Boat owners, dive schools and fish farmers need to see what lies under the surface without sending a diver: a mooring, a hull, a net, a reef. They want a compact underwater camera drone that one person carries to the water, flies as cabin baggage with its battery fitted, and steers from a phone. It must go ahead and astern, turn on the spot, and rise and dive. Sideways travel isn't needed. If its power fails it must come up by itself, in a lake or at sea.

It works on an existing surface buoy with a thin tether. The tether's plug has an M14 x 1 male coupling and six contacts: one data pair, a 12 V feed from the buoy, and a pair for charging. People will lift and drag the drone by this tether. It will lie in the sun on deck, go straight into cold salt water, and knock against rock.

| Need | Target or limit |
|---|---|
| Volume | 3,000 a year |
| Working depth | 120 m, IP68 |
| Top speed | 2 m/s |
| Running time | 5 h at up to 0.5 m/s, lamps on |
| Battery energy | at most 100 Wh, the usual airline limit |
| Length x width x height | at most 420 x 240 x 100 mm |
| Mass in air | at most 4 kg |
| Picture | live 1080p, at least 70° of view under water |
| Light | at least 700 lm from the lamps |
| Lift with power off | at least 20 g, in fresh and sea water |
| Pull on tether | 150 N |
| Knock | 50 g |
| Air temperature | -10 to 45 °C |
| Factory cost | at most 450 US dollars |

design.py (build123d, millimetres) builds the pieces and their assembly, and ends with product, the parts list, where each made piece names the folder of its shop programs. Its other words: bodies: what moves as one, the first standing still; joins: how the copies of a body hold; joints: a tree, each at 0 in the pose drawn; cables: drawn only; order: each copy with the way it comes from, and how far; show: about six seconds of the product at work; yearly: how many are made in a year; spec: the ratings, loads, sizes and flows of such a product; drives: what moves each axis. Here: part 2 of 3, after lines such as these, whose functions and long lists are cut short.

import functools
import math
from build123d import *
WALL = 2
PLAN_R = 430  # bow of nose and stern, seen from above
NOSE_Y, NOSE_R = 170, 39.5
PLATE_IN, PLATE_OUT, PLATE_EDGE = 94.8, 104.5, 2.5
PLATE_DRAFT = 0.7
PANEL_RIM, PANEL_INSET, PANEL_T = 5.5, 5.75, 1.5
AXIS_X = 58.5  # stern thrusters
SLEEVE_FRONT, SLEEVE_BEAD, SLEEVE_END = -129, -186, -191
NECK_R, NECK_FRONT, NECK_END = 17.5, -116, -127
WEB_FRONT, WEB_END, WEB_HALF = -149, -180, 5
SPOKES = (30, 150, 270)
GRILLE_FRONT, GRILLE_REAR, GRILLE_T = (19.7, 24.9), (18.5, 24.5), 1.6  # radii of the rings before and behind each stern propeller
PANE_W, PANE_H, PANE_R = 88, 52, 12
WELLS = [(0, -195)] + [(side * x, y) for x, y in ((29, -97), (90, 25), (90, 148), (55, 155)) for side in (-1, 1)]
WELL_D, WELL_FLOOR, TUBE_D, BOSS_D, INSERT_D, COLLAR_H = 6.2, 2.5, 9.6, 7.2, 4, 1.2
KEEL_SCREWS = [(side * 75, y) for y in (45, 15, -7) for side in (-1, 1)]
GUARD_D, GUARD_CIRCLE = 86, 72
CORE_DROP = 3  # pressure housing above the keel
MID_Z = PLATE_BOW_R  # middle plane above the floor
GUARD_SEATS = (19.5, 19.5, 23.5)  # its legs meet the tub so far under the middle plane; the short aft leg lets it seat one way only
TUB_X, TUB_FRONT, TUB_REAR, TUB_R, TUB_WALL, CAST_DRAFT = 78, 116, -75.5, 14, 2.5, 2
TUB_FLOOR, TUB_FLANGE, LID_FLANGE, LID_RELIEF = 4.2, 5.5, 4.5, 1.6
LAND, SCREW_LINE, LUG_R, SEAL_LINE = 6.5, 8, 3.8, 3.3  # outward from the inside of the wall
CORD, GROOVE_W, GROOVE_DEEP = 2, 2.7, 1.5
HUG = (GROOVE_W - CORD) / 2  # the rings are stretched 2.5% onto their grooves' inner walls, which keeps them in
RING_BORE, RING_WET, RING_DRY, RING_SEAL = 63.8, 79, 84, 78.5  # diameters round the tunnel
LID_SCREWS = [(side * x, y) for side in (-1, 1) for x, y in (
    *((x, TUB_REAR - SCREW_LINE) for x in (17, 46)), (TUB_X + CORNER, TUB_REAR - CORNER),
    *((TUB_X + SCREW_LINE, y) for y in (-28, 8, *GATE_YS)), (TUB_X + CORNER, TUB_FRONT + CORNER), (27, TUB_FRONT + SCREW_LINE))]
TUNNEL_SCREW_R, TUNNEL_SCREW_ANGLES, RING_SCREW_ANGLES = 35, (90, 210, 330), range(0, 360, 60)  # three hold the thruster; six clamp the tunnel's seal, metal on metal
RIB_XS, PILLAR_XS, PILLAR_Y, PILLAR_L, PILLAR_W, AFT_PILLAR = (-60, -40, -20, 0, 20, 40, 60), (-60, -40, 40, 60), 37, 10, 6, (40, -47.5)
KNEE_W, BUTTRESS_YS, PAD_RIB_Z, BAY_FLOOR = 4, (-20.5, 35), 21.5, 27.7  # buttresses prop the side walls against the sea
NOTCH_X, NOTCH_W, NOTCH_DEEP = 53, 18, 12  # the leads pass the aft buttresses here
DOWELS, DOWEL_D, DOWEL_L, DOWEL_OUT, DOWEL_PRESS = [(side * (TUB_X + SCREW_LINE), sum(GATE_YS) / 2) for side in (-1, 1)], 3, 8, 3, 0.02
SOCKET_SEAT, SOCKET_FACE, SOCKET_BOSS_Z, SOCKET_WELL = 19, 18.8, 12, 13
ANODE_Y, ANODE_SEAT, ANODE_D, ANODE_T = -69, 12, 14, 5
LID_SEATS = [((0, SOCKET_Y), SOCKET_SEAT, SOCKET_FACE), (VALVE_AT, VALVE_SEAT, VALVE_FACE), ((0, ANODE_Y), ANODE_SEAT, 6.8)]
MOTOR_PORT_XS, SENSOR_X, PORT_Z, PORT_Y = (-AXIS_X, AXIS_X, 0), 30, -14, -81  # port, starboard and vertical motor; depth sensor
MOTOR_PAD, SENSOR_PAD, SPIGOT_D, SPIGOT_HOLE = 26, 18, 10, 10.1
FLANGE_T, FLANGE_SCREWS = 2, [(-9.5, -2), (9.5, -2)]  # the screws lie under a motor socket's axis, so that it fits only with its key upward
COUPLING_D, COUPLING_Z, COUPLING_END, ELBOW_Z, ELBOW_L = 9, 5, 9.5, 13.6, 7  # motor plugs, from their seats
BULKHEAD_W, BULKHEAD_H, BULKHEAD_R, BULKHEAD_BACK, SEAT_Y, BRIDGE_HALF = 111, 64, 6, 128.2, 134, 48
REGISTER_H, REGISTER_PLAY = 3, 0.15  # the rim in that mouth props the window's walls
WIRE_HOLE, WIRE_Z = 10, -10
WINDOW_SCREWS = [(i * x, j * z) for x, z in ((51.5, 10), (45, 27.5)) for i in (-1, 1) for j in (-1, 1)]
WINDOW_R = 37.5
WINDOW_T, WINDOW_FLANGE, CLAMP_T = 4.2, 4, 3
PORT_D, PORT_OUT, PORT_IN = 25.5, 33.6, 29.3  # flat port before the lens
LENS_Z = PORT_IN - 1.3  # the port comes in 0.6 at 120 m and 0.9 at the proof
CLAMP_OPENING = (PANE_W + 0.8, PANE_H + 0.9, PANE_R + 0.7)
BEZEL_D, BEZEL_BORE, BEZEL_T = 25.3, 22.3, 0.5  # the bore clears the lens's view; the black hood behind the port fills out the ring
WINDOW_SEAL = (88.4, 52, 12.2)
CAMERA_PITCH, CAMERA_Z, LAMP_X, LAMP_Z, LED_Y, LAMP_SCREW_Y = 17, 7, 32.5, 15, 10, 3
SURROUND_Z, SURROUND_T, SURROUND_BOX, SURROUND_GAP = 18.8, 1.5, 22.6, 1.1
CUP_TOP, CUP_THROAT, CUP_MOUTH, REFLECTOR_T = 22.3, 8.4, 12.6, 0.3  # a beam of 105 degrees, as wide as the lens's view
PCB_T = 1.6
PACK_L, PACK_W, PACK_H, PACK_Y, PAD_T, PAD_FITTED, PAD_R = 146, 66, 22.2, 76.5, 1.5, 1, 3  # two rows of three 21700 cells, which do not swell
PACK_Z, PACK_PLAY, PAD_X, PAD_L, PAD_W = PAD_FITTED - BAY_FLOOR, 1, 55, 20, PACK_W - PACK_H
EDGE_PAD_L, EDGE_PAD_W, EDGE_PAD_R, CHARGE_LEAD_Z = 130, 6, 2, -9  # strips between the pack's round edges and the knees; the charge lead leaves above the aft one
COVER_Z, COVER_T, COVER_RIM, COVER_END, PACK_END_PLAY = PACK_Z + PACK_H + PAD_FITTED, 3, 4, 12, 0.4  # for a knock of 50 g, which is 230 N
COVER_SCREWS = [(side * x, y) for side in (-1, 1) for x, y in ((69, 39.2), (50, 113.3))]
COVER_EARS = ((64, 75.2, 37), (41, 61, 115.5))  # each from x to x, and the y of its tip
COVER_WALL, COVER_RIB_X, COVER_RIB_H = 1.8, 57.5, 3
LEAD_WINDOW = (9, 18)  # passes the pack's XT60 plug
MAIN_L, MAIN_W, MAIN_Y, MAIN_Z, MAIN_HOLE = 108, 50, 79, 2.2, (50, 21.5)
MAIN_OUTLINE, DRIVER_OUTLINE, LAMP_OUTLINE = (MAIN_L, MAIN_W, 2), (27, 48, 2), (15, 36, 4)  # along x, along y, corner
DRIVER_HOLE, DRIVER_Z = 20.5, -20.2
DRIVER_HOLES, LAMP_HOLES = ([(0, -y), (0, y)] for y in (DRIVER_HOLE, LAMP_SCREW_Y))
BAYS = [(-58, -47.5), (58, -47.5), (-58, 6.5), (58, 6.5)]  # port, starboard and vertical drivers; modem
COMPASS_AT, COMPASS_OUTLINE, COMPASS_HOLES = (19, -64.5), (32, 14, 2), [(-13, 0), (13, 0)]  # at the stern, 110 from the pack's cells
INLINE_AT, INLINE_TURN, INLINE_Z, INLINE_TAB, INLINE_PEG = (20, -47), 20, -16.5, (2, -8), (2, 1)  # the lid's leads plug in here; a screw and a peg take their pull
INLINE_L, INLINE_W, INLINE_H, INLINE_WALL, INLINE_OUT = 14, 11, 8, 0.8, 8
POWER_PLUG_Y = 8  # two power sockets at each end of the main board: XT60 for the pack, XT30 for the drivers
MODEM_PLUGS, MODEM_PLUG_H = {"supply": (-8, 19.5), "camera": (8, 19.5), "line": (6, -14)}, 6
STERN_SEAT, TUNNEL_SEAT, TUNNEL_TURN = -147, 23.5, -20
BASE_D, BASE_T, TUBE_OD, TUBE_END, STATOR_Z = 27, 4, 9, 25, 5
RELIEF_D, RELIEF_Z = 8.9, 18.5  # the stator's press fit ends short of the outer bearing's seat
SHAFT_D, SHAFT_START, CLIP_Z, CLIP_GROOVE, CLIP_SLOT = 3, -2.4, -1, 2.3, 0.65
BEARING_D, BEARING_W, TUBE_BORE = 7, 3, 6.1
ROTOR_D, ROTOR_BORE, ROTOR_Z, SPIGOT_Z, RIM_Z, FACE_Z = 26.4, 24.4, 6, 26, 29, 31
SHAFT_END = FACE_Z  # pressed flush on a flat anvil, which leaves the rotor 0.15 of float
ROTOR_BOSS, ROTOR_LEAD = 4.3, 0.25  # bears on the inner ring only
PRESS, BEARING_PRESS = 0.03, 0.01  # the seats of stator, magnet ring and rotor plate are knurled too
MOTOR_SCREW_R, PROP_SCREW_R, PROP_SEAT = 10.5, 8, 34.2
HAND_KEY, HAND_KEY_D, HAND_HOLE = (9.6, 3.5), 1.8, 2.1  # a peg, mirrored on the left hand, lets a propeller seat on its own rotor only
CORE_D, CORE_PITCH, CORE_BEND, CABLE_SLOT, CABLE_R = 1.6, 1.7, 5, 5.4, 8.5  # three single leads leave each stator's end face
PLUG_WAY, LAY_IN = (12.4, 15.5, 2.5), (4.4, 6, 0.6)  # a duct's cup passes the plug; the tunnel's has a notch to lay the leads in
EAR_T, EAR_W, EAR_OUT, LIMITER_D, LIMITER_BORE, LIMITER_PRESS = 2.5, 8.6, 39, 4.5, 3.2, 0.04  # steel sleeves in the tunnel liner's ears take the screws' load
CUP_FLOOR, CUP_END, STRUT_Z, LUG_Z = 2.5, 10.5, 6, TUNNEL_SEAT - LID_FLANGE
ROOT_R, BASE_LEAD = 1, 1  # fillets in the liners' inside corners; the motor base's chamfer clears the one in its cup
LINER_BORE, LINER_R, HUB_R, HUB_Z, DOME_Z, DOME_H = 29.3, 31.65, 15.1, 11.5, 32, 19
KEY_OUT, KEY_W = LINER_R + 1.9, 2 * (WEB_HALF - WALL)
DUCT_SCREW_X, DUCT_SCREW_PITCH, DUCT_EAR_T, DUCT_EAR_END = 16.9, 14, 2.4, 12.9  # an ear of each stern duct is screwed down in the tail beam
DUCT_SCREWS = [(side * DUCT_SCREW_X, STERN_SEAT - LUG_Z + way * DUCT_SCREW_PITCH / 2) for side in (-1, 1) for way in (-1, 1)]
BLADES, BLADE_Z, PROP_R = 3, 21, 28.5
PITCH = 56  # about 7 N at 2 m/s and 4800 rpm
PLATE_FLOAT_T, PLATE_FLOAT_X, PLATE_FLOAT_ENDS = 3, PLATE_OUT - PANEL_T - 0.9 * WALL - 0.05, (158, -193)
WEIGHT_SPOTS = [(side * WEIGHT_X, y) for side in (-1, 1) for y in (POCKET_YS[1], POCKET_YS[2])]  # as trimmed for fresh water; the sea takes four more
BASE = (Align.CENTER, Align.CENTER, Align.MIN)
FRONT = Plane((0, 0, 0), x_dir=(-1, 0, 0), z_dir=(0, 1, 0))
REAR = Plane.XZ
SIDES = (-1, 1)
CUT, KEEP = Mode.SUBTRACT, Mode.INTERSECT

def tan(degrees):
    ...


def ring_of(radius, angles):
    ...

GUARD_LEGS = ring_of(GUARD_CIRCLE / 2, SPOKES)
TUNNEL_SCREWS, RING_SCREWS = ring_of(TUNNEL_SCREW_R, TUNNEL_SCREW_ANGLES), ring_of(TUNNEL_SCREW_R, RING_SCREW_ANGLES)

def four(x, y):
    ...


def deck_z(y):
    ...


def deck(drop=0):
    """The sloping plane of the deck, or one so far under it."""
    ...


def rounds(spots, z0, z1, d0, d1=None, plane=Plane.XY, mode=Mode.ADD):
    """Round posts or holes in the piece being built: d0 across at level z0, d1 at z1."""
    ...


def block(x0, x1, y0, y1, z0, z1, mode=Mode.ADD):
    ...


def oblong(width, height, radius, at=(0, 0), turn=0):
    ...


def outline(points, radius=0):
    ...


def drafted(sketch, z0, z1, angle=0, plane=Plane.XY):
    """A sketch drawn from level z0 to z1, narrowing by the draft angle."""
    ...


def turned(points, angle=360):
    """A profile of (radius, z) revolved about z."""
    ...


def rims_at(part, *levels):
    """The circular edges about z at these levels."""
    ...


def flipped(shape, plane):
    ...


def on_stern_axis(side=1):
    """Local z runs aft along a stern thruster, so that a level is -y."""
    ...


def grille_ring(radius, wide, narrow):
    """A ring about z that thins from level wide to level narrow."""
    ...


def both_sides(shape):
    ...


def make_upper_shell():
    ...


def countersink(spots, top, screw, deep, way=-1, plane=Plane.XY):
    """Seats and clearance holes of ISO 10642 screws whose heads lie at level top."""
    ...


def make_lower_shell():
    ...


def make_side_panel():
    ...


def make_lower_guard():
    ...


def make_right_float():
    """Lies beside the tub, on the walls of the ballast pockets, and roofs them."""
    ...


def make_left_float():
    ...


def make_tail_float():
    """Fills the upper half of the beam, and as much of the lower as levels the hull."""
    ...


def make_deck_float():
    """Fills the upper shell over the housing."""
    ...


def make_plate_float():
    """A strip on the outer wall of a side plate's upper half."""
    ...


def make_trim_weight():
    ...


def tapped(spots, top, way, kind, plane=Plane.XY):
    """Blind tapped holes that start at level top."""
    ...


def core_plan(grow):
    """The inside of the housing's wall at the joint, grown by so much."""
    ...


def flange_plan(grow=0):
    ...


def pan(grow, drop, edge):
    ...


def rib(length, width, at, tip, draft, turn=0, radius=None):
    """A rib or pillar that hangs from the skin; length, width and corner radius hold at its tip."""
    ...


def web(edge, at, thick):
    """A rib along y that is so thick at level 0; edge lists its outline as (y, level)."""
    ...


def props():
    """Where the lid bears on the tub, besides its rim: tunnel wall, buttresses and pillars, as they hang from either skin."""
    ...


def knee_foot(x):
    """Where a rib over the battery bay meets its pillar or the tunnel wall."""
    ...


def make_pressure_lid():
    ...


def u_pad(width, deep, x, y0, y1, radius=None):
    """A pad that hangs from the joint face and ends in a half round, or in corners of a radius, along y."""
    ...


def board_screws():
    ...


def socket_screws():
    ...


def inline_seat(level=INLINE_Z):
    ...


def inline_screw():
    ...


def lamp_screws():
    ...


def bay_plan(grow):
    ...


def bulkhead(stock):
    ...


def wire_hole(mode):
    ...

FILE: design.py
@functools.cache
def tub_casting(stock=0):
    """The tub as cast, with so much stock on the window's seat. Its floor is level under the pack, where it is thickest."""
    aft, fore, radius = PACK_Y - PACK_W / 2, PACK_Y + PACK_W / 2, PACK_H / 2
    middle = -PACK_Z - radius
    cradle = [(PAD_FITTED - down * tan(CAST_DRAFT), middle + down) for down in (-EDGE_PAD_W, EDGE_PAD_W / 2 + 0.5)]
    cradle += [(u - radius, middle + z) for u, z in ring_of(radius + PACK_PLAY + 0.4, (45, 75))]
    cradle += [(cradle[-1][0], 40)]
    with BuildPart() as room:  # built floor up, then turned over
        add(pan(0, CORE_DROP + TUB_FLOOR, 3))
        add(drafted(outline([(20, BAY_FLOOR), (aft - 12, BAY_FLOOR - 2.4), (aft + 2, BAY_FLOOR - 2.4), (aft + 10, BAY_FLOOR), (130, BAY_FLOOR), (130, 45), (20, 45)]), -90, 90, plane=Plane.YZ), mode=CUT)
        add(props(), mode=CUT)
        for x in RIB_XS:  # knees cradle the pack and squeeze its edge pads; the middle one leaves room for the camera's leads
            start = knee_foot(x) - 1
            add(web([(start, 40), (start, 6), *((aft - u, z) for u, z in cradle)], x, KNEE_W), mode=CUT)
            add(web([(TUB_FRONT + 1, 40), (TUB_FRONT + 1, 4 if x else 17), *((fore + u, z) for u, z in cradle[0 if x else 2:])], x, KNEE_W), mode=CUT)
        for x, y in COVER_SCREWS:
            add(rib(8, 4.8, (x, y + math.copysign(1.9, y - PACK_Y)), -COVER_Z, CAST_DRAFT), mode=CUT)
        for x, y in KEEL_SCREWS:
            add(rib(9, 5, (math.copysign(abs(x) + 2, x), y), deck_z(y) - CORE_DROP - 8.6, 3, 90), mode=CUT)
        add([rib(2 * DRIVER_HOLE, 4.4, bay, PAD_RIB_Z, 3) for bay in BAYS], mode=CUT)
        rounds(board_screws(), -DRIVER_Z, 35, 5.4, 7, mode=CUT)
        add(inline_seat(0) * rib(14.6, 5.4, (INLINE_TAB[0], INLINE_TAB[1] + 4.5), -INLINE_Z, CAST_DRAFT), mode=CUT)
        rounds([INLINE_PEG], -INLINE_Z, 2.5 - INLINE_Z, 2.3, 2.1, Plane(inline_seat(0)))
        add([rib(7, 5.6, (x, TUB_REAR - 1), -z - 3.5, CAST_DRAFT) for x, z in socket_screws()], mode=CUT)
        add([u_pad(NOTCH_W, NOTCH_DEEP, side * NOTCH_X, BUTTRESS_YS[0] - 2.4, BUTTRESS_YS[0] + 2.4, 4) for side in SIDES])
    with BuildPart() as tub:
        add(pan(TUB_WALL, CORE_DROP, 2.5))
        add(drafted(flange_plan(), 0, TUB_FLANGE, CAST_DRAFT))
        rounds([(0, 0)], TUB_FLANGE, 40, RING_WET, RING_WET + 2 * (40 - TUB_FLANGE) * tan(CAST_DRAFT), mode=CUT)
        rounds([(0, 0)], 0, TUB_FLANGE, RING_BORE, RING_BORE + 2 * TUB_FLANGE * tan(3), mode=CUT)
        with BuildPart():
            add([u_pad(MOTOR_PAD, SENSOR_PAD / 2 - PORT_Z, x, TUB_REAR + 3.5, PORT_Y - 2, 5) for x in MOTOR_PORT_XS])
            add(u_pad(SENSOR_PAD, SENSOR_PAD / 2 - PORT_Z, SENSOR_X, TUB_REAR - 1, PORT_Y - 2))
            split(bisect_by=Plane((0, PORT_Y - 0.85, 0), z_dir=(0, -1, tan(1.5))), keep=Keep.BOTTOM)
        for angle, seat in zip(SPOKES, GUARD_SEATS):
            add(Rot(0, 0, angle) * drafted(oblong(11, 7.4, 3.5, (GUARD_CIRCLE / 2 + 2, 0)), TUB_FLANGE - 1, seat, CAST_DRAFT))
        add(drafted(oblong(2 * BRIDGE_HALF, 12, 1, (0, BULKHEAD_BACK - 4)), 0, TUB_FLANGE, CAST_DRAFT))
        add(u_pad(WIRE_HOLE + 7, WIRE_HOLE / 2 + 3.5 - WIRE_Z, 0, TUB_FRONT + 1, BULKHEAD_BACK + 2))
        add([drafted(oblong(4, 15, 0.99, (side * 37, BULKHEAD_BACK - 4.5)), 0, 26, CAST_DRAFT) for side in SIDES])
        add(room.part, mode=CUT)
        mirror(about=Plane.XY, mode=Mode.REPLACE)
        add(bulkhead(stock))
        wire_hole(CUT)
    return tub.part


def make_pressure_tub():
    with BuildPart() as tub:
        add(tub_casting())
        block(-75, 75, PORT_Y, PORT_Y - 2, -TUB_FLANGE - 0.1, -30, CUT)
        with BuildSketch(FRONT.offset(SEAT_Y)):
            add(bay_plan(2))
            add(bay_plan(-REGISTER_PLAY), mode=CUT)
        extrude(amount=REGISTER_H, mode=CUT)
        rounds(LID_SCREWS + RING_SCREWS + TUNNEL_SCREWS, 0, -TUB_FLANGE, 3, mode=CUT)
        rounds(DOWELS, 0, -TUB_FLANGE, DOWEL_D - DOWEL_PRESS, mode=CUT)
        tapped(COVER_SCREWS, COVER_Z, -1, "cover")
        tapped(board_screws(), DRIVER_Z, -1, "driver")
        tapped([inline_screw()], INLINE_Z, -1, "driver")
        for leg, seat in zip(GUARD_LEGS, GUARD_SEATS):
            tapped([leg], -seat, 1, "guard")
        for x, y in KEEL_SCREWS:
            tapped([(x, y)], CORE_DROP - deck_z(y), 1, "keel")
        rounds([(x, PORT_Z) for x in MOTOR_PORT_XS], -PORT_Y, -TUB_REAR - 2, SPIGOT_HOLE, plane=REAR, mode=CUT)
        tapped(socket_screws(), -PORT_Y, -1, "socket", REAR)
        rounds([(SENSOR_X, PORT_Z)], -PORT_Y, -TUB_REAR - 2, 10, plane=REAR, mode=CUT)  # M10 x 1 for the depth sensor
        rounds(WINDOW_SCREWS, SEAT_Y, BULKHEAD_BACK, 3, plane=FRONT, mode=CUT)
        tapped(four(CAMERA_PITCH, CAMERA_PITCH), SEAT_Y + CAMERA_Z, -1, "camera", FRONT)
        tapped(lamp_screws(), SEAT_Y + LAMP_Z, -1, "lamp", FRONT)
    return tub.part


def make_wire_sleeve():
    return turned([(4, 0), (WIRE_HOLE / 2, 0), (WIRE_HOLE / 2, 18), (4, 18)])


def cord(path):
    with BuildPart() as seal:
        with BuildSketch(Plane(path @ 0, z_dir=path % 0)):
            Circle(CORD / 2)
        sweep(path=path)
    return seal.part


def make_lid_seal():
    return cord(core_plan(SEAL_LINE - HUG).wire())


def make_window_seal():
    width, height, radius = WINDOW_SEAL
    return cord(oblong(width - 2 * HUG, height - 2 * HUG, radius - HUG).wire())


def make_o_ring(bore, section):
    with BuildPart() as ring:
        Torus((bore + section) / 2, section / 2)
    return ring.part


# ---- Window, camera and lamps, built from the window's seat with z forward


def nose_surface(inset):
    """All that lies behind the window's outer face, or so far behind it."""
    radius, centre = WINDOW_R - inset, PLAN_R - WINDOW_R
    with BuildPart() as sector:
        with BuildSketch(Plane.XZ):
            with BuildLine():
                Polyline((centre, radius), (centre - 30, radius), (centre - 30, -radius), (centre, -radius))
                ThreePointArc((centre, -radius), (centre + radius, 0), (centre, radius))
            make_face()
        revolve(axis=Axis.Z, revolution_arc=20)
    return FRONT.offset(SEAT_Y).location.inverse() * Pos(0, NOSE_Y - PLAN_R, 0) * Rot(0, 0, 80) * sector.part


def window_room(inset=WINDOW_T):
    with BuildPart() as room:
        add(drafted(bay_plan(0), 0, 40, 0.8))
        add(nose_surface(inset), mode=KEEP)
        fillet(room.faces().sort_by(Axis.Z)[-1].edges(), 2)
        add(drafted(bay_plan(0.3), 0, 0.8, 25))
        rounds([(0, 0)], PORT_IN, 40, PORT_D + 4, PORT_D + 14, mode=CUT)
    return room.part


def make_window():
    width, height, radius = WINDOW_SEAL
    with BuildPart() as window:
        add(drafted(oblong(PANE_W, PANE_H + 0.1, PANE_R + 0.3), WINDOW_FLANGE, 40, 1))
        add(nose_surface(0), mode=KEEP)
        add(drafted(oblong(BULKHEAD_W, BULKHEAD_H, BULKHEAD_R), 0, WINDOW_FLANGE, 1.5))
        add(window_room(), mode=CUT)
        rounds([(0, 0)], PORT_OUT, 40, PORT_D, PORT_D + 0.6, mode=CUT)
        with BuildSketch():
            add(oblong(width + GROOVE_W, height + GROOVE_W, radius + GROOVE_W / 2))
            add(oblong(width - GROOVE_W, height - GROOVE_W, radius - GROOVE_W / 2), mode=CUT)
        extrude(amount=GROOVE_DEEP, mode=CUT)
        rounds(WINDOW_SCREWS, 0, WINDOW_FLANGE, 3.8, 3.6, mode=CUT)
    return window.part


def make_window_clamp():
    with BuildPart() as clamp:
        with BuildSketch():
            RectangleRounded(BULKHEAD_W, BULKHEAD_H, BULKHEAD_R)
            RectangleRounded(*CLAMP_OPENING, mode=CUT)
            with Locations(*WINDOW_SCREWS):
                Circle(1.7, mode=CUT)
        extrude(amount=CLAMP_T)
    return clamp.part


def make_lens_bezel():
    with BuildPart() as bezel:
        rounds([(0, 0)], 0, BEZEL_T, BEZEL_D)
        rounds([(0, 0)], 0, BEZEL_T, BEZEL_BORE, mode=CUT)
    return bezel.part


def make_camera_surround():
    face, hood, cups = SURROUND_Z + SURROUND_T, LENS_Z, four(LAMP_X, LED_Y)
    with BuildPart() as surround:
        extrude(Plane.XY.offset(SURROUND_Z) * bay_plan(-SURROUND_GAP), SURROUND_T)
        add(drafted(oblong(42.6, 41.4, 3.5), face, SURROUND_BOX, 10))
        fillet(surround.faces().sort_by(Axis.Z)[-1].edges(), 1)
        rounds([(0, 0)], SURROUND_BOX, hood, 25, 24.6)
        rounds(cups, face, CUP_TOP, 14.6, 14.3)
        add(drafted(oblong(39.6, 38.4, 2), SURROUND_Z, SURROUND_BOX - SURROUND_T, 10), mode=CUT)
        rounds([(0, 0)], SURROUND_Z, hood - SURROUND_T, 22.2, 21.6, mode=CUT)
        ceiling = SURROUND_BOX - SURROUND_T
        fillet(surround.faces().filter_by(Plane.XY).filter_by_position(Axis.Z, ceiling - 0.1, ceiling + 0.1)[0].outer_wire().edges(), SURROUND_T / 2)
        fillet(rims_at(surround, SURROUND_BOX, hood - SURROUND_T), SURROUND_T / 2)
        fillet(rims_at(surround, ceiling, hood), SURROUND_T)
        rounds([(0, 0)], hood - SURROUND_T, hood, 14.4, 15, mode=CUT)
        rounds(cups, SURROUND_Z, CUP_TOP, CUP_THROAT, CUP_MOUTH, mode=CUT)
        rounds(four(CAMERA_PITCH, CAMERA_PITCH), CAMERA_Z + PCB_T, SURROUND_BOX - 0.5, 4.6, 4.9)
        rounds(four(CAMERA_PITCH, CAMERA_PITCH), CAMERA_Z + PCB_T, SURROUND_BOX, 2.5, 2.25, mode=CUT)
    return surround.part


def make_reflector():
    throat, mouth, high = CUP_THROAT / 2 - 0.03, CUP_MOUTH / 2 - 0.03, CUP_TOP - SURROUND_Z
    return turned([(throat - REFLECTOR_T, -1.2), (throat, -1.2), (throat, 0), (mouth, high), (mouth - REFLECTOR_T, high), (throat - REFLECTOR_T, 0)])


def make_camera():
    front = LENS_Z - CAMERA_Z
    with BuildPart() as camera:
        extrude(oblong(38, 38, 2), PCB_T)
        rounds(four(CAMERA_PITCH, CAMERA_PITCH), 0, PCB_T, 2.2, mode=CUT)
        block(-8.5, 8.5, -8.5, 8.5, PCB_T, 8)
        rounds([(0, 0)], 8, 16, 12)  # M12 x 0.5 lens
        rounds([(0, 0)], 16, front, 14)
        rounds([(0, 0)], front - 1.5, front, 7, 12.4, mode=CUT)
        rounds([(0, 0)], front - 1.5, front - 0.7, 6, 3)
        block(-7, 7, -3, 11, -1.5, 0)
        block(-6, 6, WIRE_Z - 2, WIRE_Z + 2, -3, 0)
    return camera.part


def make_led():
    with BuildPart() as led:
        Box(7, 7, 0.8, align=BASE)
        with Locations((0, 0, 0.4)):
            Sphere(3.3, arc_size1=0, align=BASE)
    return led.part


def bare_board(length, width, radius, holes, hole):
    with BuildPart() as board:
        extrude(oblong(length, width, radius), PCB_T)
        rounds(holes, 0, PCB_T, hole, mode=CUT)
    return board.part


def make_lamp_board():
    return bare_board(*LAMP_OUTLINE, LAMP_HOLES, 2.2)


# ---- Battery and boards


def make_main_board():
    return bare_board(*MAIN_OUTLINE, four(*MAIN_HOLE), 2.4)


def make_speed_controller():
    return bare_board(*DRIVER_OUTLINE, DRIVER_HOLES, 2.2)


def make_compass_board():
    return bare_board(*COMPASS_OUTLINE, COMPASS_HOLES, 2.2)


def make_tether_modem():
    with BuildPart() as modem:
        add(make_speed_controller())
        block(-6, 6, -6, 6, PCB_T, 3.2)
        block(-12, -4, -17, -8, PCB_T, 8)
        for x, y in MODEM_PLUGS.values():
            block(x - 4.5, x + 4.5, y - 2.5, y + 2.5, PCB_T, MODEM_PLUG_H)
    return modem.part


def make_thermal_pad():
    with BuildPart() as pad:
        Box(8, 2 * DRIVER_HOLE - 8, 1.5, align=BASE)
    return pad.part


def make_battery():
    with BuildPart() as pack:
        Box(PACK_L, PACK_W, PACK_H, align=BASE)
        fillet(pack.edges().filter_by(Axis.X), PACK_H / 2 - 0.1)
    return pack.part


def make_battery_pad():
    with BuildPart() as pad:
        extrude(oblong(PAD_L, PAD_W, PAD_R), PAD_T)
    return pad.part


def make_edge_pad():
    with BuildPart() as pad:
        extrude(oblong(EDGE_PAD_L, EDGE_PAD_W, EDGE_PAD_R), PAD_T)
    return pad.part


def make_battery_cover():
    """z = 0 is its underside. Its rim hangs over the pack's round shoulders; deep end walls and two ribs carry the pads' load to the ears."""
    bosses = [(x, y + MAIN_Y - PACK_Y) for x, y in four(*MAIN_HOLE)]
    length, width = PACK_L + 2 * PACK_END_PLAY, PACK_W - 6
    plan, end, edge = oblong(length + 2 * COVER_WALL, width + 2 * COVER_WALL, 1), (length + COVER_WALL) / 2, width / 2 + COVER_WALL
    aft, fore = (tip - PACK_Y for _, _, tip in COVER_EARS)

    def wall(x, side_view, level):
        with BuildPart() as plate:
            add(drafted(oblong(COVER_WALL, 2 * PACK_W, 0.4, (x, 0)), side_view[0][1], level, 1))
            add(drafted(outline(side_view), 0, 100, plane=Plane.YZ), mode=KEEP)
        return both_sides(plate.part)

    with BuildPart() as cover:
        add([drafted(plan, 0, level, 1) for level in (COVER_T, -COVER_RIM)])
        add(drafted(oblong(length + 0.1, width + 0.1, 0.6), -COVER_RIM, 0, 1), mode=CUT)
        for inner, outer, tip in COVER_EARS:
            way = math.copysign(1, tip - PACK_Y)
            add(both_sides(drafted(oblong(outer - inner, 12, 1, ((inner + outer) / 2, tip - PACK_Y - way * 6)), 0, COVER_T, 1)))
        add(wall(end, [(aft + 1, 0), (aft + 1.2, -5), (aft + 12, -COVER_END), (edge - 14, -COVER_END), (edge - 1.1, -COVER_RIM), (edge - 1, 0)], -COVER_END))
        top = COVER_T + COVER_RIB_H
        add(wall(COVER_RIB_X, [(4 - edge, COVER_T), (16 - edge, top), (fore - 3, top), (fore - 1, COVER_T)], top))
        rounds([(x, y - PACK_Y) for x, y in COVER_SCREWS], 0, COVER_T, 2.4, mode=CUT)
        add(drafted(oblong(*LEAD_WINDOW, 1.5, ((length - LEAD_WINDOW[0]) / 2 - 0.2, MAIN_Y + POWER_PLUG_Y - PACK_Y)), 0, COVER_T, -1), mode=CUT)
        rounds(bosses, COVER_T, MAIN_Z - COVER_Z, 5.2, 4.8)
        rounds(bosses, 0.8, MAIN_Z - COVER_Z, 1.65, 1.75, mode=CUT)
    return cover.part


def make_inline_socket():
    """Its mouth looks along -x; a rib keys the plug."""
    with BuildPart() as socket:
        Box(INLINE_L, INLINE_W, INLINE_H, align=BASE)
        add(drafted(oblong(5.4, 6, 1, (INLINE_TAB[0], INLINE_TAB[1] + 0.3)), 0, PCB_T))
        rounds([INLINE_TAB], 0, PCB_T, 2.2, mode=CUT)
        rounds([INLINE_PEG], -2, 0, 2)
        add(make_inline_plug(), mode=CUT)
    return socket.part


def make_inline_plug():
    half, mouth = INLINE_W / 2 - INLINE_WALL, -INLINE_L / 2
    with BuildPart() as plug:
        block(mouth - INLINE_OUT, -1, -half, half, INLINE_WALL, INLINE_H - INLINE_WALL)
        block(mouth, -1, 1, 2, INLINE_WALL, 2 * INLINE_WALL, CUT)
    return plug.part


def make_desiccant():
    with BuildPart() as sachet:
        Box(24, 18, 5, align=BASE)
        fillet(sachet.edges(), 1.5)
    return sachet.part


# ---- Fittings in the housing's walls; z = 0 is the face that they seat on


def seal_groove(bore):
    return turned([(bore / 2, 0), (bore / 2 + 2.1, 0), (bore / 2 + 2.1, 1.15), (bore / 2, 1.15)])


def gland_body(thread, flats, head, shank):
    with BuildPart() as body:
        rounds([(0, 0)], -shank, 0, thread)
        rounds([(0, 0)], 0, 2, thread + 6.4)
        with BuildSketch(Plane.XY.offset(2)):
            RegularPolygon(flats / 2, 6, major_radius=False)
        extrude(amount=head - 2)
        add(seal_groove(thread), mode=CUT)
    return body.part


def make_motor_socket():
    """Its flange sets the key, and a three-pole header lies level in its inner end."""
    with BuildPart() as socket:
        with BuildSketch():
            Circle(SPIGOT_D / 2 + 3.2)
            with Locations((0, FLANGE_SCREWS[0][1])):
                SlotCenterToCenter(2 * FLANGE_SCREWS[1][0], 6)
        extrude(amount=FLANGE_T)
        rounds(FLANGE_SCREWS, 0, FLANGE_T, 2.2, mode=CUT)
        rounds([(0, 0)], -8, 0, SPIGOT_D)
        rounds([(0, 0)], FLANGE_T, COUPLING_Z, 14)
        rounds([(0, 0)], COUPLING_Z, COUPLING_END, COUPLING_D)
        rounds([(0, 0)], COUPLING_Z, COUPLING_END, 6.4, mode=CUT)
        add(seal_groove(SPIGOT_D), mode=CUT)
    return socket.part


def make_motor_plug():
    with BuildPart() as plug:  # moulded onto the motor's leads, which leave along y
        rounds([(0, 0)], COUPLING_Z + 0.5, COUPLING_END + 1, 10.8)
        rounds([(0, 0)], COUPLING_Z + 0.5, COUPLING_END, COUPLING_D, mode=CUT)
        rounds([(0, 0)], COUPLING_Z + 0.5, COUPLING_END, 6.3)
        rounds([(0, 0)], COUPLING_END + 1, ELBOW_Z + 3.2, 7.6)
        rounds([(0, ELBOW_Z)], 0, ELBOW_L, 6.2, 5.6, FRONT)
    return plug.part


def make_depth_sensor():
    with BuildPart() as sensor:
        add(gland_body(10, 14, 8, 8))
        rounds([(0, 0)], 5, 8, 4, mode=CUT)
    return sensor.part


def make_relief_valve():
    with BuildPart() as valve:  # its cap comes out for the vacuum test
        add(gland_body(10, 14, 6, 6))
        rounds([(0, 0)], 6, 12, 13)
        with Locations((0, 0, 8)), PolarLocations(6, 4):
            Box(3, 3, 2, align=BASE, mode=CUT)
    return valve.part


def make_anode():
    return turned([(1.7, 0), (ANODE_D / 2, 0), (ANODE_D / 2, ANODE_T), (1.7, ANODE_T)])


def make_dowel():
    r = DOWEL_D / 2
    return turned([(0, 0), (r - 0.3, 0), (r, 0.3), (r, DOWEL_L - 0.3), (r - 0.3, DOWEL_L), (0, DOWEL_L)])


def make_tether_socket():
    with BuildPart() as socket:
        add(gland_body(12, 16, 6, 9))
        rounds([(0, 0)], 6, 18.5, 16.6)
        fillet(socket.edges().sort_by(Axis.Z)[-1], 0.6)
        rounds([(0, 0)], 11.5, 18.5, 14, mode=CUT)  # M14 x 1: the plug's coupling screws in from above the deck
        rounds([(0, 0)], 11.5, 20, 9.4)
        add(turned([(8.3, 16.9), (7.9, 17.3), (8.3, 17.7)]), mode=CUT)
        contacts = [(0, 0), *ring_of(2.7, range(0, 360, 72))]
        rounds(contacts, 16, 20, 1.4, mode=CUT)
        rounds(contacts, 19.5, 20, 1.4, 2.3, mode=CUT)
        block(-5, -3.7, -0.6, 0.6, 11.5, 20, CUT)
    return socket.part


# ---- Thrusters


def make_motor_base():
    r, seat, bore, tube, relief = BASE_D / 2, (BEARING_D - BEARING_PRESS) / 2, TUBE_BORE / 2, (TUBE_OD + PRESS) / 2, RELIEF_D / 2
    with BuildPart() as base:
        add(turned([(seat + 0.2, 0), (r - BASE_LEAD, 0), (r, BASE_LEAD), (r, BASE_T), (tube + 1, BASE_T), (tube + 1, STATOR_Z), (tube, STATOR_Z), (tube, RELIEF_Z),
                    (relief, RELIEF_Z + 0.5), (relief, TUBE_END - 0.2), (relief - 0.2, TUBE_END), (seat + 0.2, TUBE_END),
                    (seat, TUBE_END - 0.2), (seat, TUBE_END - BEARING_W), (bore, TUBE_END - BEARING_W), (bore, BEARING_W), (seat, BEARING_W), (seat, 0.2)]))
        with BuildSketch():
            with Locations((0, CABLE_R + 5)):
                SlotCenterToCenter(10, CABLE_SLOT, rotation=90)
        extrude(amount=BASE_T, mode=CUT)
        rounds(ring_of(MOTOR_SCREW_R, (0, 180)), 0, BASE_T, 2, mode=CUT)
    return base.part


def make_rotor_plate():
    r, spigot, bore = ROTOR_D / 2, (ROTOR_BORE + PRESS) / 2, (SHAFT_D - PRESS) / 2
    with BuildPart() as plate:
        add(turned([(bore + ROTOR_LEAD, TUBE_END), (ROTOR_BOSS / 2, TUBE_END), (ROTOR_BOSS / 2, SPIGOT_Z), (spigot - 0.3, SPIGOT_Z), (spigot, SPIGOT_Z + 0.3), (spigot, RIM_Z), (r, RIM_Z), (r, FACE_Z - 0.3), (r - 0.3, FACE_Z),
                    (bore, FACE_Z), (bore, TUBE_END + ROTOR_LEAD)]))
        rounds(ring_of(PROP_SCREW_R, (0, 180)), SPIGOT_Z, FACE_Z, 3, mode=CUT)
        rounds([HAND_KEY], SPIGOT_Z, FACE_Z, HAND_HOLE, mode=CUT)
    return plate.part


def make_left_rotor_plate():
    return flipped(make_rotor_plate(), Plane.XZ)


def make_motor_shaft():
    r, groove, shoulder = SHAFT_D / 2, CLIP_GROOVE / 2, CLIP_Z - 0.05 + CLIP_SLOT
    return turned([(0, SHAFT_START), (r - 0.3, SHAFT_START), (r, SHAFT_START + 0.3), (r, CLIP_Z - 0.05), (groove, CLIP_Z - 0.05), (groove, shoulder), (r, shoulder),
                   (r, SHAFT_END - 0.3), (r - 0.3, SHAFT_END), (0, SHAFT_END)])


def make_stator():
    bore, end = TUBE_OD / 2, TUBE_END - 0.2
    with BuildPart() as stator:  # nine teeth, wound and potted
        add(turned([(bore, STATOR_Z), (9.8, STATOR_Z), (9.8, 8), (10.5, 8), (10.5, 22), (9.8, 22), (9.8, end), (bore, end)]))
        with Locations((0, 0, 8)), PolarLocations(10.5, 9):
            Box(1.2, 1.6, 14, align=BASE, mode=CUT)
    return stator.part


def make_magnet_ring():
    r, bore = ROTOR_D / 2, ROTOR_BORE / 2
    with BuildPart() as ring:  # twelve magnets in an iron sleeve
        add(turned([(bore, ROTOR_Z), (r, ROTOR_Z), (r, RIM_Z), (bore, RIM_Z), (bore, 22), (10.85, 22), (10.85, 8), (bore, 8)]))
        with Locations((0, 0, 8)), PolarLocations(11, 12):
            Box(2, 1, 14, align=BASE, mode=CUT)
    return ring.part

def make_bearing_inner():
    return turned([(SHAFT_D / 2, 0), (2.15, 0), (2.15, BEARING_W), (SHAFT_D / 2, BEARING_W)])


def make_bearing_outer():
    r = BEARING_D / 2
    return turned([(2.9, 0), (r, 0), (r, BEARING_W), (2.9, BEARING_W), (2.9, BEARING_W - 0.3), (2.2, BEARING_W - 0.3), (2.2, 0.3), (2.9, 0.3)])


def make_shim():
    return turned([(1.55, 0), (2.25, 0), (2.25, 0.3), (1.55, 0.3)])


def make_clip():
    with BuildPart() as clip:
        add(turned([(CLIP_GROOVE / 2, 0), (3, 0), (3, 0.6), (CLIP_GROOVE / 2, 0.6)]))
        block(0, 4, -1, 1, 0, 0.6, CUT)
    return clip.part


def blade_level(u, v):
    """Height of the blade's middle surface, u out along the blade and v across it."""
    return BLADE_Z + PITCH * math.atan2(v, u) / (2 * math.pi)


BLADE_ROWS = [(9, 9.3, 3), (15, 10.1, 2.5), (22, 11.1, 1.9), (29.5, 12.1, 1.4)]  # u, half chord, thickness


def blade():
    with BuildPart() as body:
        for u, half, thick in BLADE_ROWS:
            with BuildSketch(Plane.YZ.offset(u)):
                with BuildLine():
                    skins = [[(f * half, blade_level(u, f * half) + side * (0.45 + (thick / 2 - 0.45) * (1 - f * f))) for f in (-1, -0.5, 0, 0.5, 1)] for side in SIDES]
                    for skin in skins:
                        Spline(*skin)
                    for k in (0, -1):
                        Line(skins[0][k], skins[1][k])
                make_face()
        loft()
        Cylinder(PROP_R, 100, rotation=(0, 0, 180), mode=KEEP)
    return body.part


def under_blade():
    """The room in a blade's shadow, up to its middle surface; there the hub's draft runs the other way."""
    rows = [*BLADE_ROWS, (PROP_R + 4, BLADE_ROWS[-1][1] + 0.4, 0)]
    with BuildPart() as island:
        for u, half, _ in rows:
            with BuildSketch(Plane.YZ.offset(u)):
                with BuildLine():
                    crest = [(f * (half + 0.4), blade_level(u, f * (half + 0.4))) for f in (-1, -0.5, 0, 0.5, 1)]
                    Spline(*crest)
                    feet = [(v + math.copysign((z - HUB_Z + 1) * tan(4), v), HUB_Z - 1) for v, z in (crest[-1], crest[0])]
                    Polyline(crest[-1], *feet, crest[0])
                make_face()
        loft()
        rounds([(0, 0)], HUB_Z - 1, DOME_Z, 2 * PROP_R + 4, 2 * PROP_R + 1, mode=KEEP)
    return island.part


def hub_body(inset):
    """Cup and dome of a propeller, so far inside their skin."""
    r = HUB_R - 0.1 - inset
    with BuildPart() as hub:
        with BuildSketch(Plane.XZ):
            with BuildLine():
                dome = EllipticalCenterArc((0, DOME_Z), r, DOME_H - inset, start_angle=3, arc_size=87)
                Polyline(dome @ 1, (0, HUB_Z), (r + 0.3, HUB_Z), dome @ 0)
            make_face()
        revolve(axis=Axis.Z)
    return Rot(0, 0, 60) * hub.part


def make_right_propeller():
    wells = ring_of(PROP_SCREW_R, (0, 180))
    with BuildPart() as room:
        add(hub_body(1.65))
        add([drafted(oblong(15, 9.8, 4.7, (side * (PROP_SCREW_R + 2.6), 0)), DOME_Z + DOME_H, FACE_Z, 1) for side in SIDES], mode=CUT)
    with BuildPart() as shadows:
        with PolarLocations(0, BLADES):
            add(under_blade())
        rounds([(0, 0)], HUB_Z - 1, RIM_Z, 2 * HUB_R - 0.66, 2 * HUB_R - 0.2, mode=CUT)
    with BuildPart() as propeller:
        add(hub_body(0))
        add(shadows.part, mode=CUT)
        with PolarLocations(0, BLADES):
            add(blade())
        add(room.part, mode=CUT)
        rounds([HAND_KEY], FACE_Z - 2.5, FACE_Z, HAND_KEY_D - 0.3, HAND_KEY_D)
        rounds(wells, PROP_SEAT, DOME_Z + DOME_H, 6, 6.4, mode=CUT)
        rounds(wells, FACE_Z, PROP_SEAT, 3.4, 3.3, mode=CUT)
    return propeller.part


def make_left_propeller():
    return flipped(make_right_propeller(), Plane.XZ)


def liner_ring(start, end):
    slope = tan(0.55)
    inside = [(LINER_BORE + abs(z - STRUT_Z) * slope, z) for z in (end, STRUT_Z, start)]
    outside = [(LINER_R - abs(z - LUG_Z) * slope, z) for z in (start, LUG_Z, end)]
    with BuildPart() as ring:
        add(turned(outside + inside))
        fillet([e for e in ring.edges().filter_by(GeomType.CIRCLE) if e.radius < LINER_BORE + 1 and abs(e.center().Z - STRUT_Z) > 1], 0.9)
    return ring.part


def motor_cup(start):
    """The cup that the motor stands in; it runs forward as a tube if it starts before its floor."""
    seat, slope = BASE_D / 2 + 0.1, tan(0.6)
    skin = lambda z: (HUB_R + 0.15 - abs(z - STRUT_Z) * slope, z)
    hollow = [(13.15, -CUP_FLOOR), (13.15 - (start + CUP_FLOOR) * slope, start)] if start < -CUP_FLOOR else []
    with BuildPart() as cup:
        add(turned([(3.8, 0), (3.8, -CUP_FLOOR), *hollow, skin(start), skin(STRUT_Z), skin(CUP_END), (seat + CUP_END * slope, CUP_END), (seat, 0)]))
        fillet([e for e in rims_at(cup, 0, -CUP_FLOOR) if MOTOR_SCREW_R < e.radius < seat + 0.1], ROOT_R)
        if not hollow:
            fillet(cup.edges().group_by(Axis.Z)[0].sort_by(SortBy.RADIUS)[-1], 1.4)
        countersink(ring_of(MOTOR_SCREW_R, (0, 180)), -CUP_FLOOR, 2, CUP_FLOOR, 1)
    return cup.part


def strut(angle, start, width):
    """Its flanks run into the cup and the ring with fillets, which end just inside their walls."""
    cup, ring = HUB_R + 0.1, LINER_BORE + 0.05
    with BuildSketch() as plan:
        Circle(ring + 1)
        Circle(ring, mode=CUT)
        Circle(cup)
        Rectangle(ring + 0.5, width, align=(Align.MIN, Align.CENTER))
        fillet([v for v in plan.vertices() if abs(abs(v.Y) - width / 2) < 0.01], ROOT_R)
        Rectangle(ring + 2, width + 4 * ROOT_R, align=(Align.MIN, Align.CENTER), mode=KEEP)
        Circle(cup - 1, mode=CUT)
    return Rot(0, 0, angle) * drafted(plan.sketch, STRUT_Z, start, 1)


def duct_ear():
    """Reaches through the hollow web into the tail beam; its screws lie in slots that open fore and aft."""
    half, reach, screws = DUCT_SCREW_PITCH / 2 + 3.5, AXIS_X - DUCT_EAR_END, AXIS_X - DUCT_SCREW_X
    root = LINER_R - 0.8
    plan = oblong(DUCT_EAR_T + DUCT_SCREW_PITCH * tan(0.55), reach - root, 0.5, (0, (reach + root) / 2))
    with BuildPart() as ear:
        add([drafted(plan, LUG_Z, LUG_Z + way * half, 0.55) for way in SIDES])
        with BuildSketch(Plane.YZ):
            with Locations(*[(screws, LUG_Z + way * (DUCT_SCREW_PITCH / 2 + 3)) for way in SIDES]):
                SlotCenterToCenter(6, 3.1, rotation=90)
        extrude(amount=DUCT_EAR_T, both=True, mode=CUT)
    return ear.part


def make_duct_liner():
    """Its y points inboard."""
    with BuildPart() as liner:
        add(liner_ring(STERN_SEAT - SLEEVE_FRONT + 0.5, STERN_SEAT - SLEEVE_BEAD + 1))
        add(motor_cup(STERN_SEAT - NECK_END - 4.5))
        add([strut(angle, -8, 2.6) for angle in (90, 210, 330)])
        add([grille_ring(radius, STRUT_Z, 0) for radius in GRILLE_FRONT])
        add(drafted(oblong(*PLUG_WAY, (0, PLUG_WAY[1] / 2 - 4)), -CUP_FLOOR, 0), mode=CUT)
        for side in SIDES:  # keys that the shells pinch in their hollow webs
            add(drafted(oblong(KEY_W, 3, 0.6, (0, side * (KEY_OUT - 1.5))), LUG_Z, STERN_SEAT - WEB_FRONT + WALL + 0.5, 0.6))
        add(duct_ear())
    return liner.part


def cable_way():
    """The vertical motor's leads turn in a slot in the cup's floor, and leave along the aft strut."""
    inner, outer = CABLE_R - 2, LINER_R + 2.5
    return drafted(oblong(CABLE_SLOT + 1, outer - inner, 0.9, (0, (inner + outer) / 2)), -6, 3.4, 3)


def lay_in_notch():
    """Opens the cup's wall and one side of the aft strut into the leads' way, so that they go in sideways."""
    return drafted(oblong(*LAY_IN, (LAY_IN[0] / 2 + 0.3, HUB_R)), -CUP_FLOOR - 0.5, CUP_END + 1, -3)


def make_limiter():
    with BuildPart() as sleeve:  # its seam lets it spring into the hole
        rounds([(0, 0)], 0, EAR_T, LIMITER_D)
        rounds([(0, 0)], 0, EAR_T, LIMITER_BORE, mode=CUT)
        block(0, LIMITER_D, -0.2, 0.2, 0, EAR_T, CUT)
    return sleeve.part


def make_tunnel_liner():
    half, lugs = 28.5, [-angle for angle in TUNNEL_SCREW_ANGLES]
    with BuildPart() as liner:
        add(liner_ring(TUNNEL_SEAT - half, TUNNEL_SEAT + half))
        add(motor_cup(-CUP_FLOOR))
        add([strut(-angle, -1, 8.4 if angle == 270 else 2.6) for angle in SPOKES])
        add([cable_way(), lay_in_notch()], mode=CUT)
        add([Rot(0, 0, angle) * drafted(oblong(EAR_W, EAR_W, 1.5, (EAR_OUT - EAR_W / 2, 0)), LUG_Z, LUG_Z - EAR_T, 1) for angle in lugs])
        rounds(ring_of(TUNNEL_SCREW_R, lugs), LUG_Z - EAR_T, LUG_Z, LIMITER_D - LIMITER_PRESS, mode=CUT)
    return liner.part


# ---- Screws


def shank(d, length):
    rounds([(0, 0)], -length + 0.12 * d, 0, d)
    rounds([(0, 0)], -length, -length + 0.12 * d, 0.76 * d, d)


def hex_socket(flats, top, deep):
    add(drafted(outline(ring_of(flats / math.sqrt(3), range(0, 360, 60))), top - deep, top), mode=CUT)


def make_cap_screw(d, length):
    with BuildPart() as screw:
        shank(d, length)
        rounds([(0, 0)], 0, d, {2: 3.8, 3: 5.5}[d])
        hex_socket(d - 0.5, d, 0.55 * d)
    return screw.part


def make_countersunk_screw(d, length):
    with BuildPart() as screw:
        shank(d, length)
        rounds([(0, 0)], -0.62 * d, 0, d, 2.24 * d)
        hex_socket({2: 1.3, 3: 2}[d], 0, 0.44 * d)
    return screw.part


def make_pan_screw(d, length, head, height):
    with BuildPart() as screw:
        shank(d, length)
        rounds([(0, 0)], 0, 0.45 * height, head)
        rounds([(0, 0)], 0.45 * height, height, head, 0.6 * head)
        block(-1, 1, -0.25, 0.25, 0.4 * height, height, CUT)
        block(-0.25, 0.25, -1, 1, 0.4 * height, height, CUT)
    return screw.part


def make_insert():
    return turned([(1.5, -6), (INSERT_D / 2, -6), (INSERT_D / 2, 0), (1.5, 0)])


# ---- Places

UP = Pos(0, 0, MID_Z)
OVER = Rot(0, 180, 0)
BOW = UP * FRONT.offset(SEAT_Y).location
THRUSTERS = {
    "port": UP * on_stern_axis(-1) * Pos(0, 0, -STERN_SEAT) * Rot(0, 0, -90),
    "starboard": UP * on_stern_axis(1) * Pos(0, 0, -STERN_SEAT) * Rot(0, 0, 90),
    "vertical": UP * Pos(0, 0, TUNNEL_SEAT) * Rot(180, 0, 0),
}
STATORS = list(THRUSTERS.values())
ROTORS = [place * Rot(0, 0, turn) for place, turn in zip(STATORS, (-90, 90, TUNNEL_TURN))]
BEARINGS = [Pos(0, 0, z) for z in (0, TUBE_END - BEARING_W)]
PORTS = [UP * REAR.location * Pos(x, PORT_Z, -PORT_Y) for x in (*MOTOR_PORT_XS, SENSOR_X)]
SOCKET, VALVE, ANODE = (UP * Pos(*at, seat) for at, seat, _ in LID_SEATS)
LAMPS = [BOW * Rot(0, 0, turn) * Pos(LAMP_X, 0, LAMP_Z) for turn in (0, 180)]  # port, starboard
DRIVERS = [UP * Pos(x, y, DRIVER_Z) for x, y in BAYS]
FLANKS = [UP * Rot(0, turn, 0) * Plane.YZ.location for turn in (180, 0)]  # port, starboard; z runs outward
KEEL, FLOOR = (UP * OVER * deck(drop).location * OVER for drop in (WALL, CORE_DROP + TUB_FLOOR))

if __name__ == "__main__":
    panel, plate_float, weight, plug, dowel, reflector = make_side_panel(), make_plate_float(), make_trim_weight(), make_motor_plug(), make_dowel(), make_reflector()
    duct, right_propeller, base, plate, shaft = make_duct_liner(), make_right_propeller(), make_motor_base(), make_rotor_plate(), make_motor_shaft()
    stator, magnets, inner, outer, shim, clip = make_stator(), make_magnet_ring(), make_bearing_inner(), make_bearing_outer(), make_shim(), make_clip()
    driver, lamp, led, pad, gap_pad = make_speed_controller(), make_lamp_board(), make_led(), make_battery_pad(), make_thermal_pad()
    socket, port_ring, insert, limiter, edge_pad = make_motor_socket(), make_o_ring(10, 1.5), make_insert(), make_limiter(), make_edge_pad()
    m3x8, m3x10, m3x12, m2x6, m2x8 = make_cap_screw(3, 8), make_cap_screw(3, 10), make_cap_screw(3, 12), make_cap_screw(2, 6), make_cap_screw(2, 8)
    sunk_m3x20, sunk_m2x8, sunk_m2x6 = make_countersunk_screw(3, 20), make_countersunk_screw(2, 8), make_countersunk_screw(2, 6)
    pan_m2x20, tapping, long_tapping = make_pan_screw(2, 20, 4, 1.6), make_pan_screw(2.2, 6, 4.2, 1.8), make_pan_screw(2.9, 9.5, 5.5, 2.4)
    assembly = Compound(children=[
        UP * make_lower_shell(),  # Lower shell-1
        UP * make_upper_shell(),  # Upper shell-1
        UP * make_lower_guard(),  # Lower guard-1
        *[flank * Pos(0, 0, PLATE_OUT - PANEL_T) * panel for flank in FLANKS],  # Side panel
        *[UP * Pos(x, y, 0) * OVER * insert for x, y in WELLS],  # Insert
        *[UP * Pos(x, y, -WELL_FLOOR) * OVER * m3x8 for x, y in WELLS],  # Shell screw
        *[UP * Pos(x, y, 0.1 - deck_z(y)) * OVER * sunk_m2x8 for x, y in KEEL_SCREWS],  # Keel screw
        *[UP * Pos(x, y, 0.15 - deck_z(y)) * OVER * sunk_m3x20 for x, y in GUARD_LEGS],  # Guard screw
        UP * make_right_float(),  # Right float-1
        UP * make_left_float(),  # Left float-1
        UP * make_tail_float(),  # Tail float-1
        UP * make_deck_float(),  # Deck float-1
        *[UP * Pos(side * (PLATE_FLOAT_X - PLATE_FLOAT_T / 2), 0, 0) * Rot(0, -side * PLATE_DRAFT, 0) * Plane.YZ.offset(-PLATE_FLOAT_T / 2).location * plate_float for side in SIDES],  # Plate float
        *[KEEL * Pos(x, y, 0) * weight for x, y in WEIGHT_SPOTS],  # Trim weight
        UP * make_pressure_tub(),  # Pressure tub-1
        UP * make_pressure_lid(),  # Pressure lid-1
        UP * Pos(0, 0, GROOVE_DEEP / 2) * make_lid_seal(),  # Lid seal-1
        UP * Pos(0, 0, GROOVE_DEEP / 2) * make_o_ring(RING_SEAL - GROOVE_W, CORD),  # Tunnel seal-1
        *[UP * Pos(x, y, DOWEL_OUT - DOWEL_L) * dowel for x, y in DOWELS],  # Dowel
        *[UP * Pos(x, y, LID_FLANGE) * m3x10 for x, y in LID_SCREWS + RING_SCREWS],  # Lid screw
        *[UP * Pos(x, y, LID_FLANGE) * limiter for x, y in TUNNEL_SCREWS],  # Ear sleeve
        *[UP * Pos(x, y, LID_FLANGE + EAR_T) * m3x12 for x, y in TUNNEL_SCREWS],  # Tunnel screw
        *[port * socket for port in PORTS[:3]],  # Motor socket
        *[port * Pos(x, y, FLANGE_T) * m2x6 for port in PORTS[:3] for x, y in FLANGE_SCREWS],  # Socket screw
        *[port * plug for port in PORTS[:3]],  # Motor plug
        PORTS[3] * make_depth_sensor(),  # Depth sensor-1
        VALVE * make_relief_valve(),  # Relief valve-1
        ANODE * make_anode(),  # Anode-1
        ANODE * Pos(0, 0, ANODE_T) * m3x10,  # Anode screw-1
        *[port * Pos(0, 0, 0.58) * port_ring for port in (*PORTS, VALVE)],  # Port seal
        SOCKET * make_tether_socket(),  # Tether socket-1
        SOCKET * Pos(0, 0, 0.58) * make_o_ring(12, 1.5),  # Socket seal-1
        UP * FRONT.offset(TUB_FRONT - 0.8).location * Pos(0, WIRE_Z, 0) * make_wire_sleeve(),  # Wire sleeve-1
        BOW * make_window(),  # Window-1
        BOW * Pos(0, 0, GROOVE_DEEP / 2) * make_window_seal(),  # Window seal-1
        BOW * Pos(0, 0, WINDOW_FLANGE) * make_window_clamp(),  # Window clamp-1
        *[BOW * Pos(x, y, WINDOW_FLANGE + CLAMP_T) * m3x12 for x, y in WINDOW_SCREWS],  # Window screw
        BOW * Pos(0, 0, PORT_OUT) * make_lens_bezel(),  # Lens bezel-1
        BOW * make_camera_surround(),  # Camera surround-1
        *[BOW * Pos(x, y, SURROUND_Z) * reflector for x, y in four(LAMP_X, LED_Y)],  # Reflector
        BOW * Pos(0, 0, CAMERA_Z) * make_camera(),  # Camera-1
        *[BOW * Pos(x, y, SURROUND_BOX) * pan_m2x20 for x, y in four(CAMERA_PITCH, CAMERA_PITCH)],  # Camera screw
        *[place * lamp for place in LAMPS],  # Lamp board
        *[place * Pos(0, way * LED_Y, PCB_T) * led for place in LAMPS for way in SIDES],  # LED
        *[place * Pos(0, way * LAMP_SCREW_Y, PCB_T) * m2x6 for place in LAMPS for way in SIDES],  # Lamp screw
        *[UP * Pos(side * PAD_X, PACK_Y, z - (PAD_T - PAD_FITTED) / 2) * pad for z in (-BAY_FLOOR, PACK_Z + PACK_H) for side in SIDES],  # Battery pad
        *[UP * Pos(0, PACK_Y + way * (PACK_W + PAD_FITTED) / 2, PACK_Z + PACK_H / 2) * REAR.offset(-PAD_T / 2).location * edge_pad for way in SIDES],  # Edge pad
        UP * Pos(0, PACK_Y, PACK_Z) * make_battery(),  # Battery-1
        UP * Pos(0, PACK_Y, COVER_Z) * make_battery_cover(),  # Battery cover-1
        *[UP * Pos(x, y, COVER_Z + COVER_T) * m2x8 for x, y in COVER_SCREWS],  # Cover screw
        UP * Pos(0, MAIN_Y, MAIN_Z) * make_main_board(),  # Main board-1
        *[UP * Pos(x, MAIN_Y + y, MAIN_Z + PCB_T) * tapping for x, y in four(*MAIN_HOLE)],  # Main board screw
        *[place * driver for place in DRIVERS[:3]],  # Speed controller
        *[place * Pos(0, 0, -1.4) * gap_pad for place in DRIVERS[:3]],  # Thermal pad
        DRIVERS[3] * make_tether_modem(),  # Tether modem-1
        UP * Pos(*COMPASS_AT, DRIVER_Z) * make_compass_board(),  # Compass board-1
        *[UP * Pos(x, y, DRIVER_Z + PCB_T) * m2x6 for x, y in board_screws()],  # Board screw
        UP * inline_seat() * make_inline_socket(),  # Inline socket-1
        UP * inline_seat() * make_inline_plug(),  # Inline plug-1
        UP * Pos(*inline_screw(), INLINE_Z + PCB_T) * m2x6,  # Inline screw-1
        FLOOR * Pos(-22, -61, 0) * make_desiccant(),  # Desiccant-1
        *[place * duct for place in STATORS[:2]],  # Duct liner
        *[UP * Pos(x, y, DUCT_EAR_T / 2) * long_tapping for x, y in DUCT_SCREWS],  # Duct screw
        STATORS[2] * make_tunnel_liner(),  # Tunnel liner-1
        *[place * base for place in STATORS],  # Motor base
        *[place * Pos(side * MOTOR_SCREW_R, 0, -CUP_FLOOR) * OVER * sunk_m2x6 for place in STATORS for side in SIDES],  # Motor screw, thread lock
        *[place * stator for place in STATORS],  # Motor stator
        *[place * seat * outer for place in STATORS for seat in BEARINGS],  # Bearing outer ring
        *[place * seat * inner for place in ROTORS for seat in BEARINGS],  # Bearing inner ring
        *[place * magnets for place in ROTORS],  # Motor rotor
        ROTORS[0] * make_left_rotor_plate(),  # Left rotor plate-1
        *[place * plate for place in ROTORS[1:]],  # Rotor plate
        *[place * shaft for place in ROTORS],  # Motor shaft
        *[place * Pos(0, 0, CLIP_Z + 0.65) * shim for place in ROTORS],  # Shim
        *[place * Pos(0, 0, CLIP_Z) * clip for place in ROTORS],  # Shaft clip
        ROTORS[0] * make_left_propeller(),  # Left propeller-1
        *[place * right_propeller for place in ROTORS[1:]],  # Right propeller
        *[place * Pos(side * PROP_SCREW_R, 0, PROP_SEAT) * m3x8 for place in ROTORS for side in SIDES],  # Propeller screw, thread lock
    ])


# ---- Product

ORANGE, BLACK, FOAM, STAINLESS = "#f95d08 plastic", "black plastic", "#e8dfc0 plastic", "stainless steel 316"
X, Y, Z = Vector(1, 0, 0), Vector(0, 1, 0), Vector(0, 0, 1)
MOTOR = "frameless brushless outrunner motor 2114, 600 rpm/V, 11.1 V 70 W, sensorless, potted stator with three 20 AWG leads, and coated twelve-magnet rotor"
INLINE = "in-line wire-to-wire connector, 6 contacts 8 A, keyed and latching, with screw tab and peg"
MOTOR_SCREW, PROPELLER_SCREW = "Motor screw, thread lock", "Propeller screw, thread lock"
UPPER_FLOATS, LOWER_FLOATS = ["Plate float-1", "Plate float-2", "Deck float-1", "Tail float-1"], ["Right float-1", "Left float-1"]
PROPELLERS, ROTOR_PLATES = ["Left propeller-1", "Right propeller-1", "Right propeller-2"], ["Left rotor plate-1", "Rotor plate-1", "Rotor plate-2"]


def copies(name, last, first=1):
    return [f"{name}-{k}" for k in range(first, last + 1)]


def pair(name, k):
    return copies(name, 2 * k, 2 * k - 1)


def made(name, material, finish):
    return {name: {"folder": name.lower().replace(" ", "_"), "material": material, "finish": finish}}


def thread(male, d, pitch, start, end):
    return {"male": male, "d": d, "pitch": pitch, "from": [0, 0, start], "to": [0, 0, end]}


def fitting(name, finish, material, grams, d, length, *more):
    return {"bought": name, "finish": finish, "material": material, "grams": grams, "threads": [thread(True, d, 1, 0, -length), *more]}


def screw(size):
    return {"bought": size, "material": STAINLESS, "finish": STAINLESS}


def seal(size):
    return {"bought": size, "material": "rubber NBR", "finish": "black rubber"}


def point(place, x=0, y=0, z=0):
    return (place * Pos(x, y, z)).position


def put(names, way, travel=60):
    return {"put": [names] if isinstance(names, str) else names, "from": list(way), "travel": travel}


def thruster_steps(k, name, liner):
    aft = point(STATORS[k - 1], z=1) - point(STATORS[k - 1])
    sideways = point(ROTORS[k - 1], x=-1) - point(ROTORS[k - 1])
    bearing = lambda n: [f"Bearing outer ring-{n}", f"Bearing inner ring-{n}"]
    sleeves = [put(copies("Ear sleeve", 3), -aft, 10)] if name == "vertical" else []
    return [
        {"group": f"{name} rotor", "steps": [{"put": [ROTOR_PLATES[k - 1]]}, put(f"Motor shaft-{k}", -aft, 40), put(f"Motor rotor-{k}", -aft, 40)]},
        {"group": f"{name} motor", "steps": [
            {"put": [f"Motor base-{k}"]}, put(f"Motor stator-{k}", aft, 30), put(bearing(2 * k), aft, 10), put(f"@{name} rotor", aft, 40),
            put(bearing(2 * k - 1), -aft, 10), put(f"Shim-{k}", -aft, 10), put(f"Shaft clip-{k}", sideways, 20)]},
        {"group": f"{name} thruster", "steps": [
            {"put": [liner]}, *sleeves, put(f"@{name} motor", aft), put(pair(MOTOR_SCREW, k), -aft, 40), put(PROPELLERS[k - 1], aft), put(pair(PROPELLER_SCREW, k), aft, 40)]},
    ]


def lead(d, colour, start, end, way, beside=Vector()):
    """A cable past the points of its way, about the middle plane; a point may end in its heading. Each end is (point, heading, straight length in its plug or hole).
    One wire of several starts so far beside the way, and keeps that distance."""
    (first, out, lead_out), (last, home, lead_in) = start, end
    spots = [Vector(first) + out * lead_out, *(Vector(spot[:3]) for spot in way), Vector(last) - home * lead_in]
    headings = [out, *(spot[3] if spot[3:] else (b - a).normalized() + (c - b).normalized() for spot, a, b, c in zip(way, spots, spots[1:], spots[2:])), home]
    stations = [(Vector(first), out)] * bool(lead_out) + [(p, heading.normalized()) for p, heading in zip(spots, headings)] + [(Vector(last), home)] * bool(lead_in)
    through, before = [], out
    for p, heading in stations:
        beside -= (before + heading) * beside.dot(heading) / (1 + before.dot(heading))
        through.append(["hull", [round(v, 2) for v in p + beside + Z * MID_Z], [round(v, 3) for v in heading]])
        before = heading
    return {"d": d, "finish": f"{colour} rubber", "through": through}


PLUG_Z, HEADER_Y, SOCKET_END = MAIN_Z + PCB_T + 2.3, PORT_Y + 8, SOCKET_SEAT - 9
PHASE_D, BRANCH_D, PACK_LEAD_D, CHARGE_D, SIGNAL_D, LAMP_LEAD_D = 1.8, 2.4, 3.6, 2, 1.2, 1  # the first four are silicone wire of 20, 18, 14 and 20 AWG

# The ways keep bends of three diameters, and pass between the pillars and through the buttresses' notches; pairs list plus first
STERN_MOTOR_WAY = [(52.5, -126, 2), (57.5, -106, 4)]
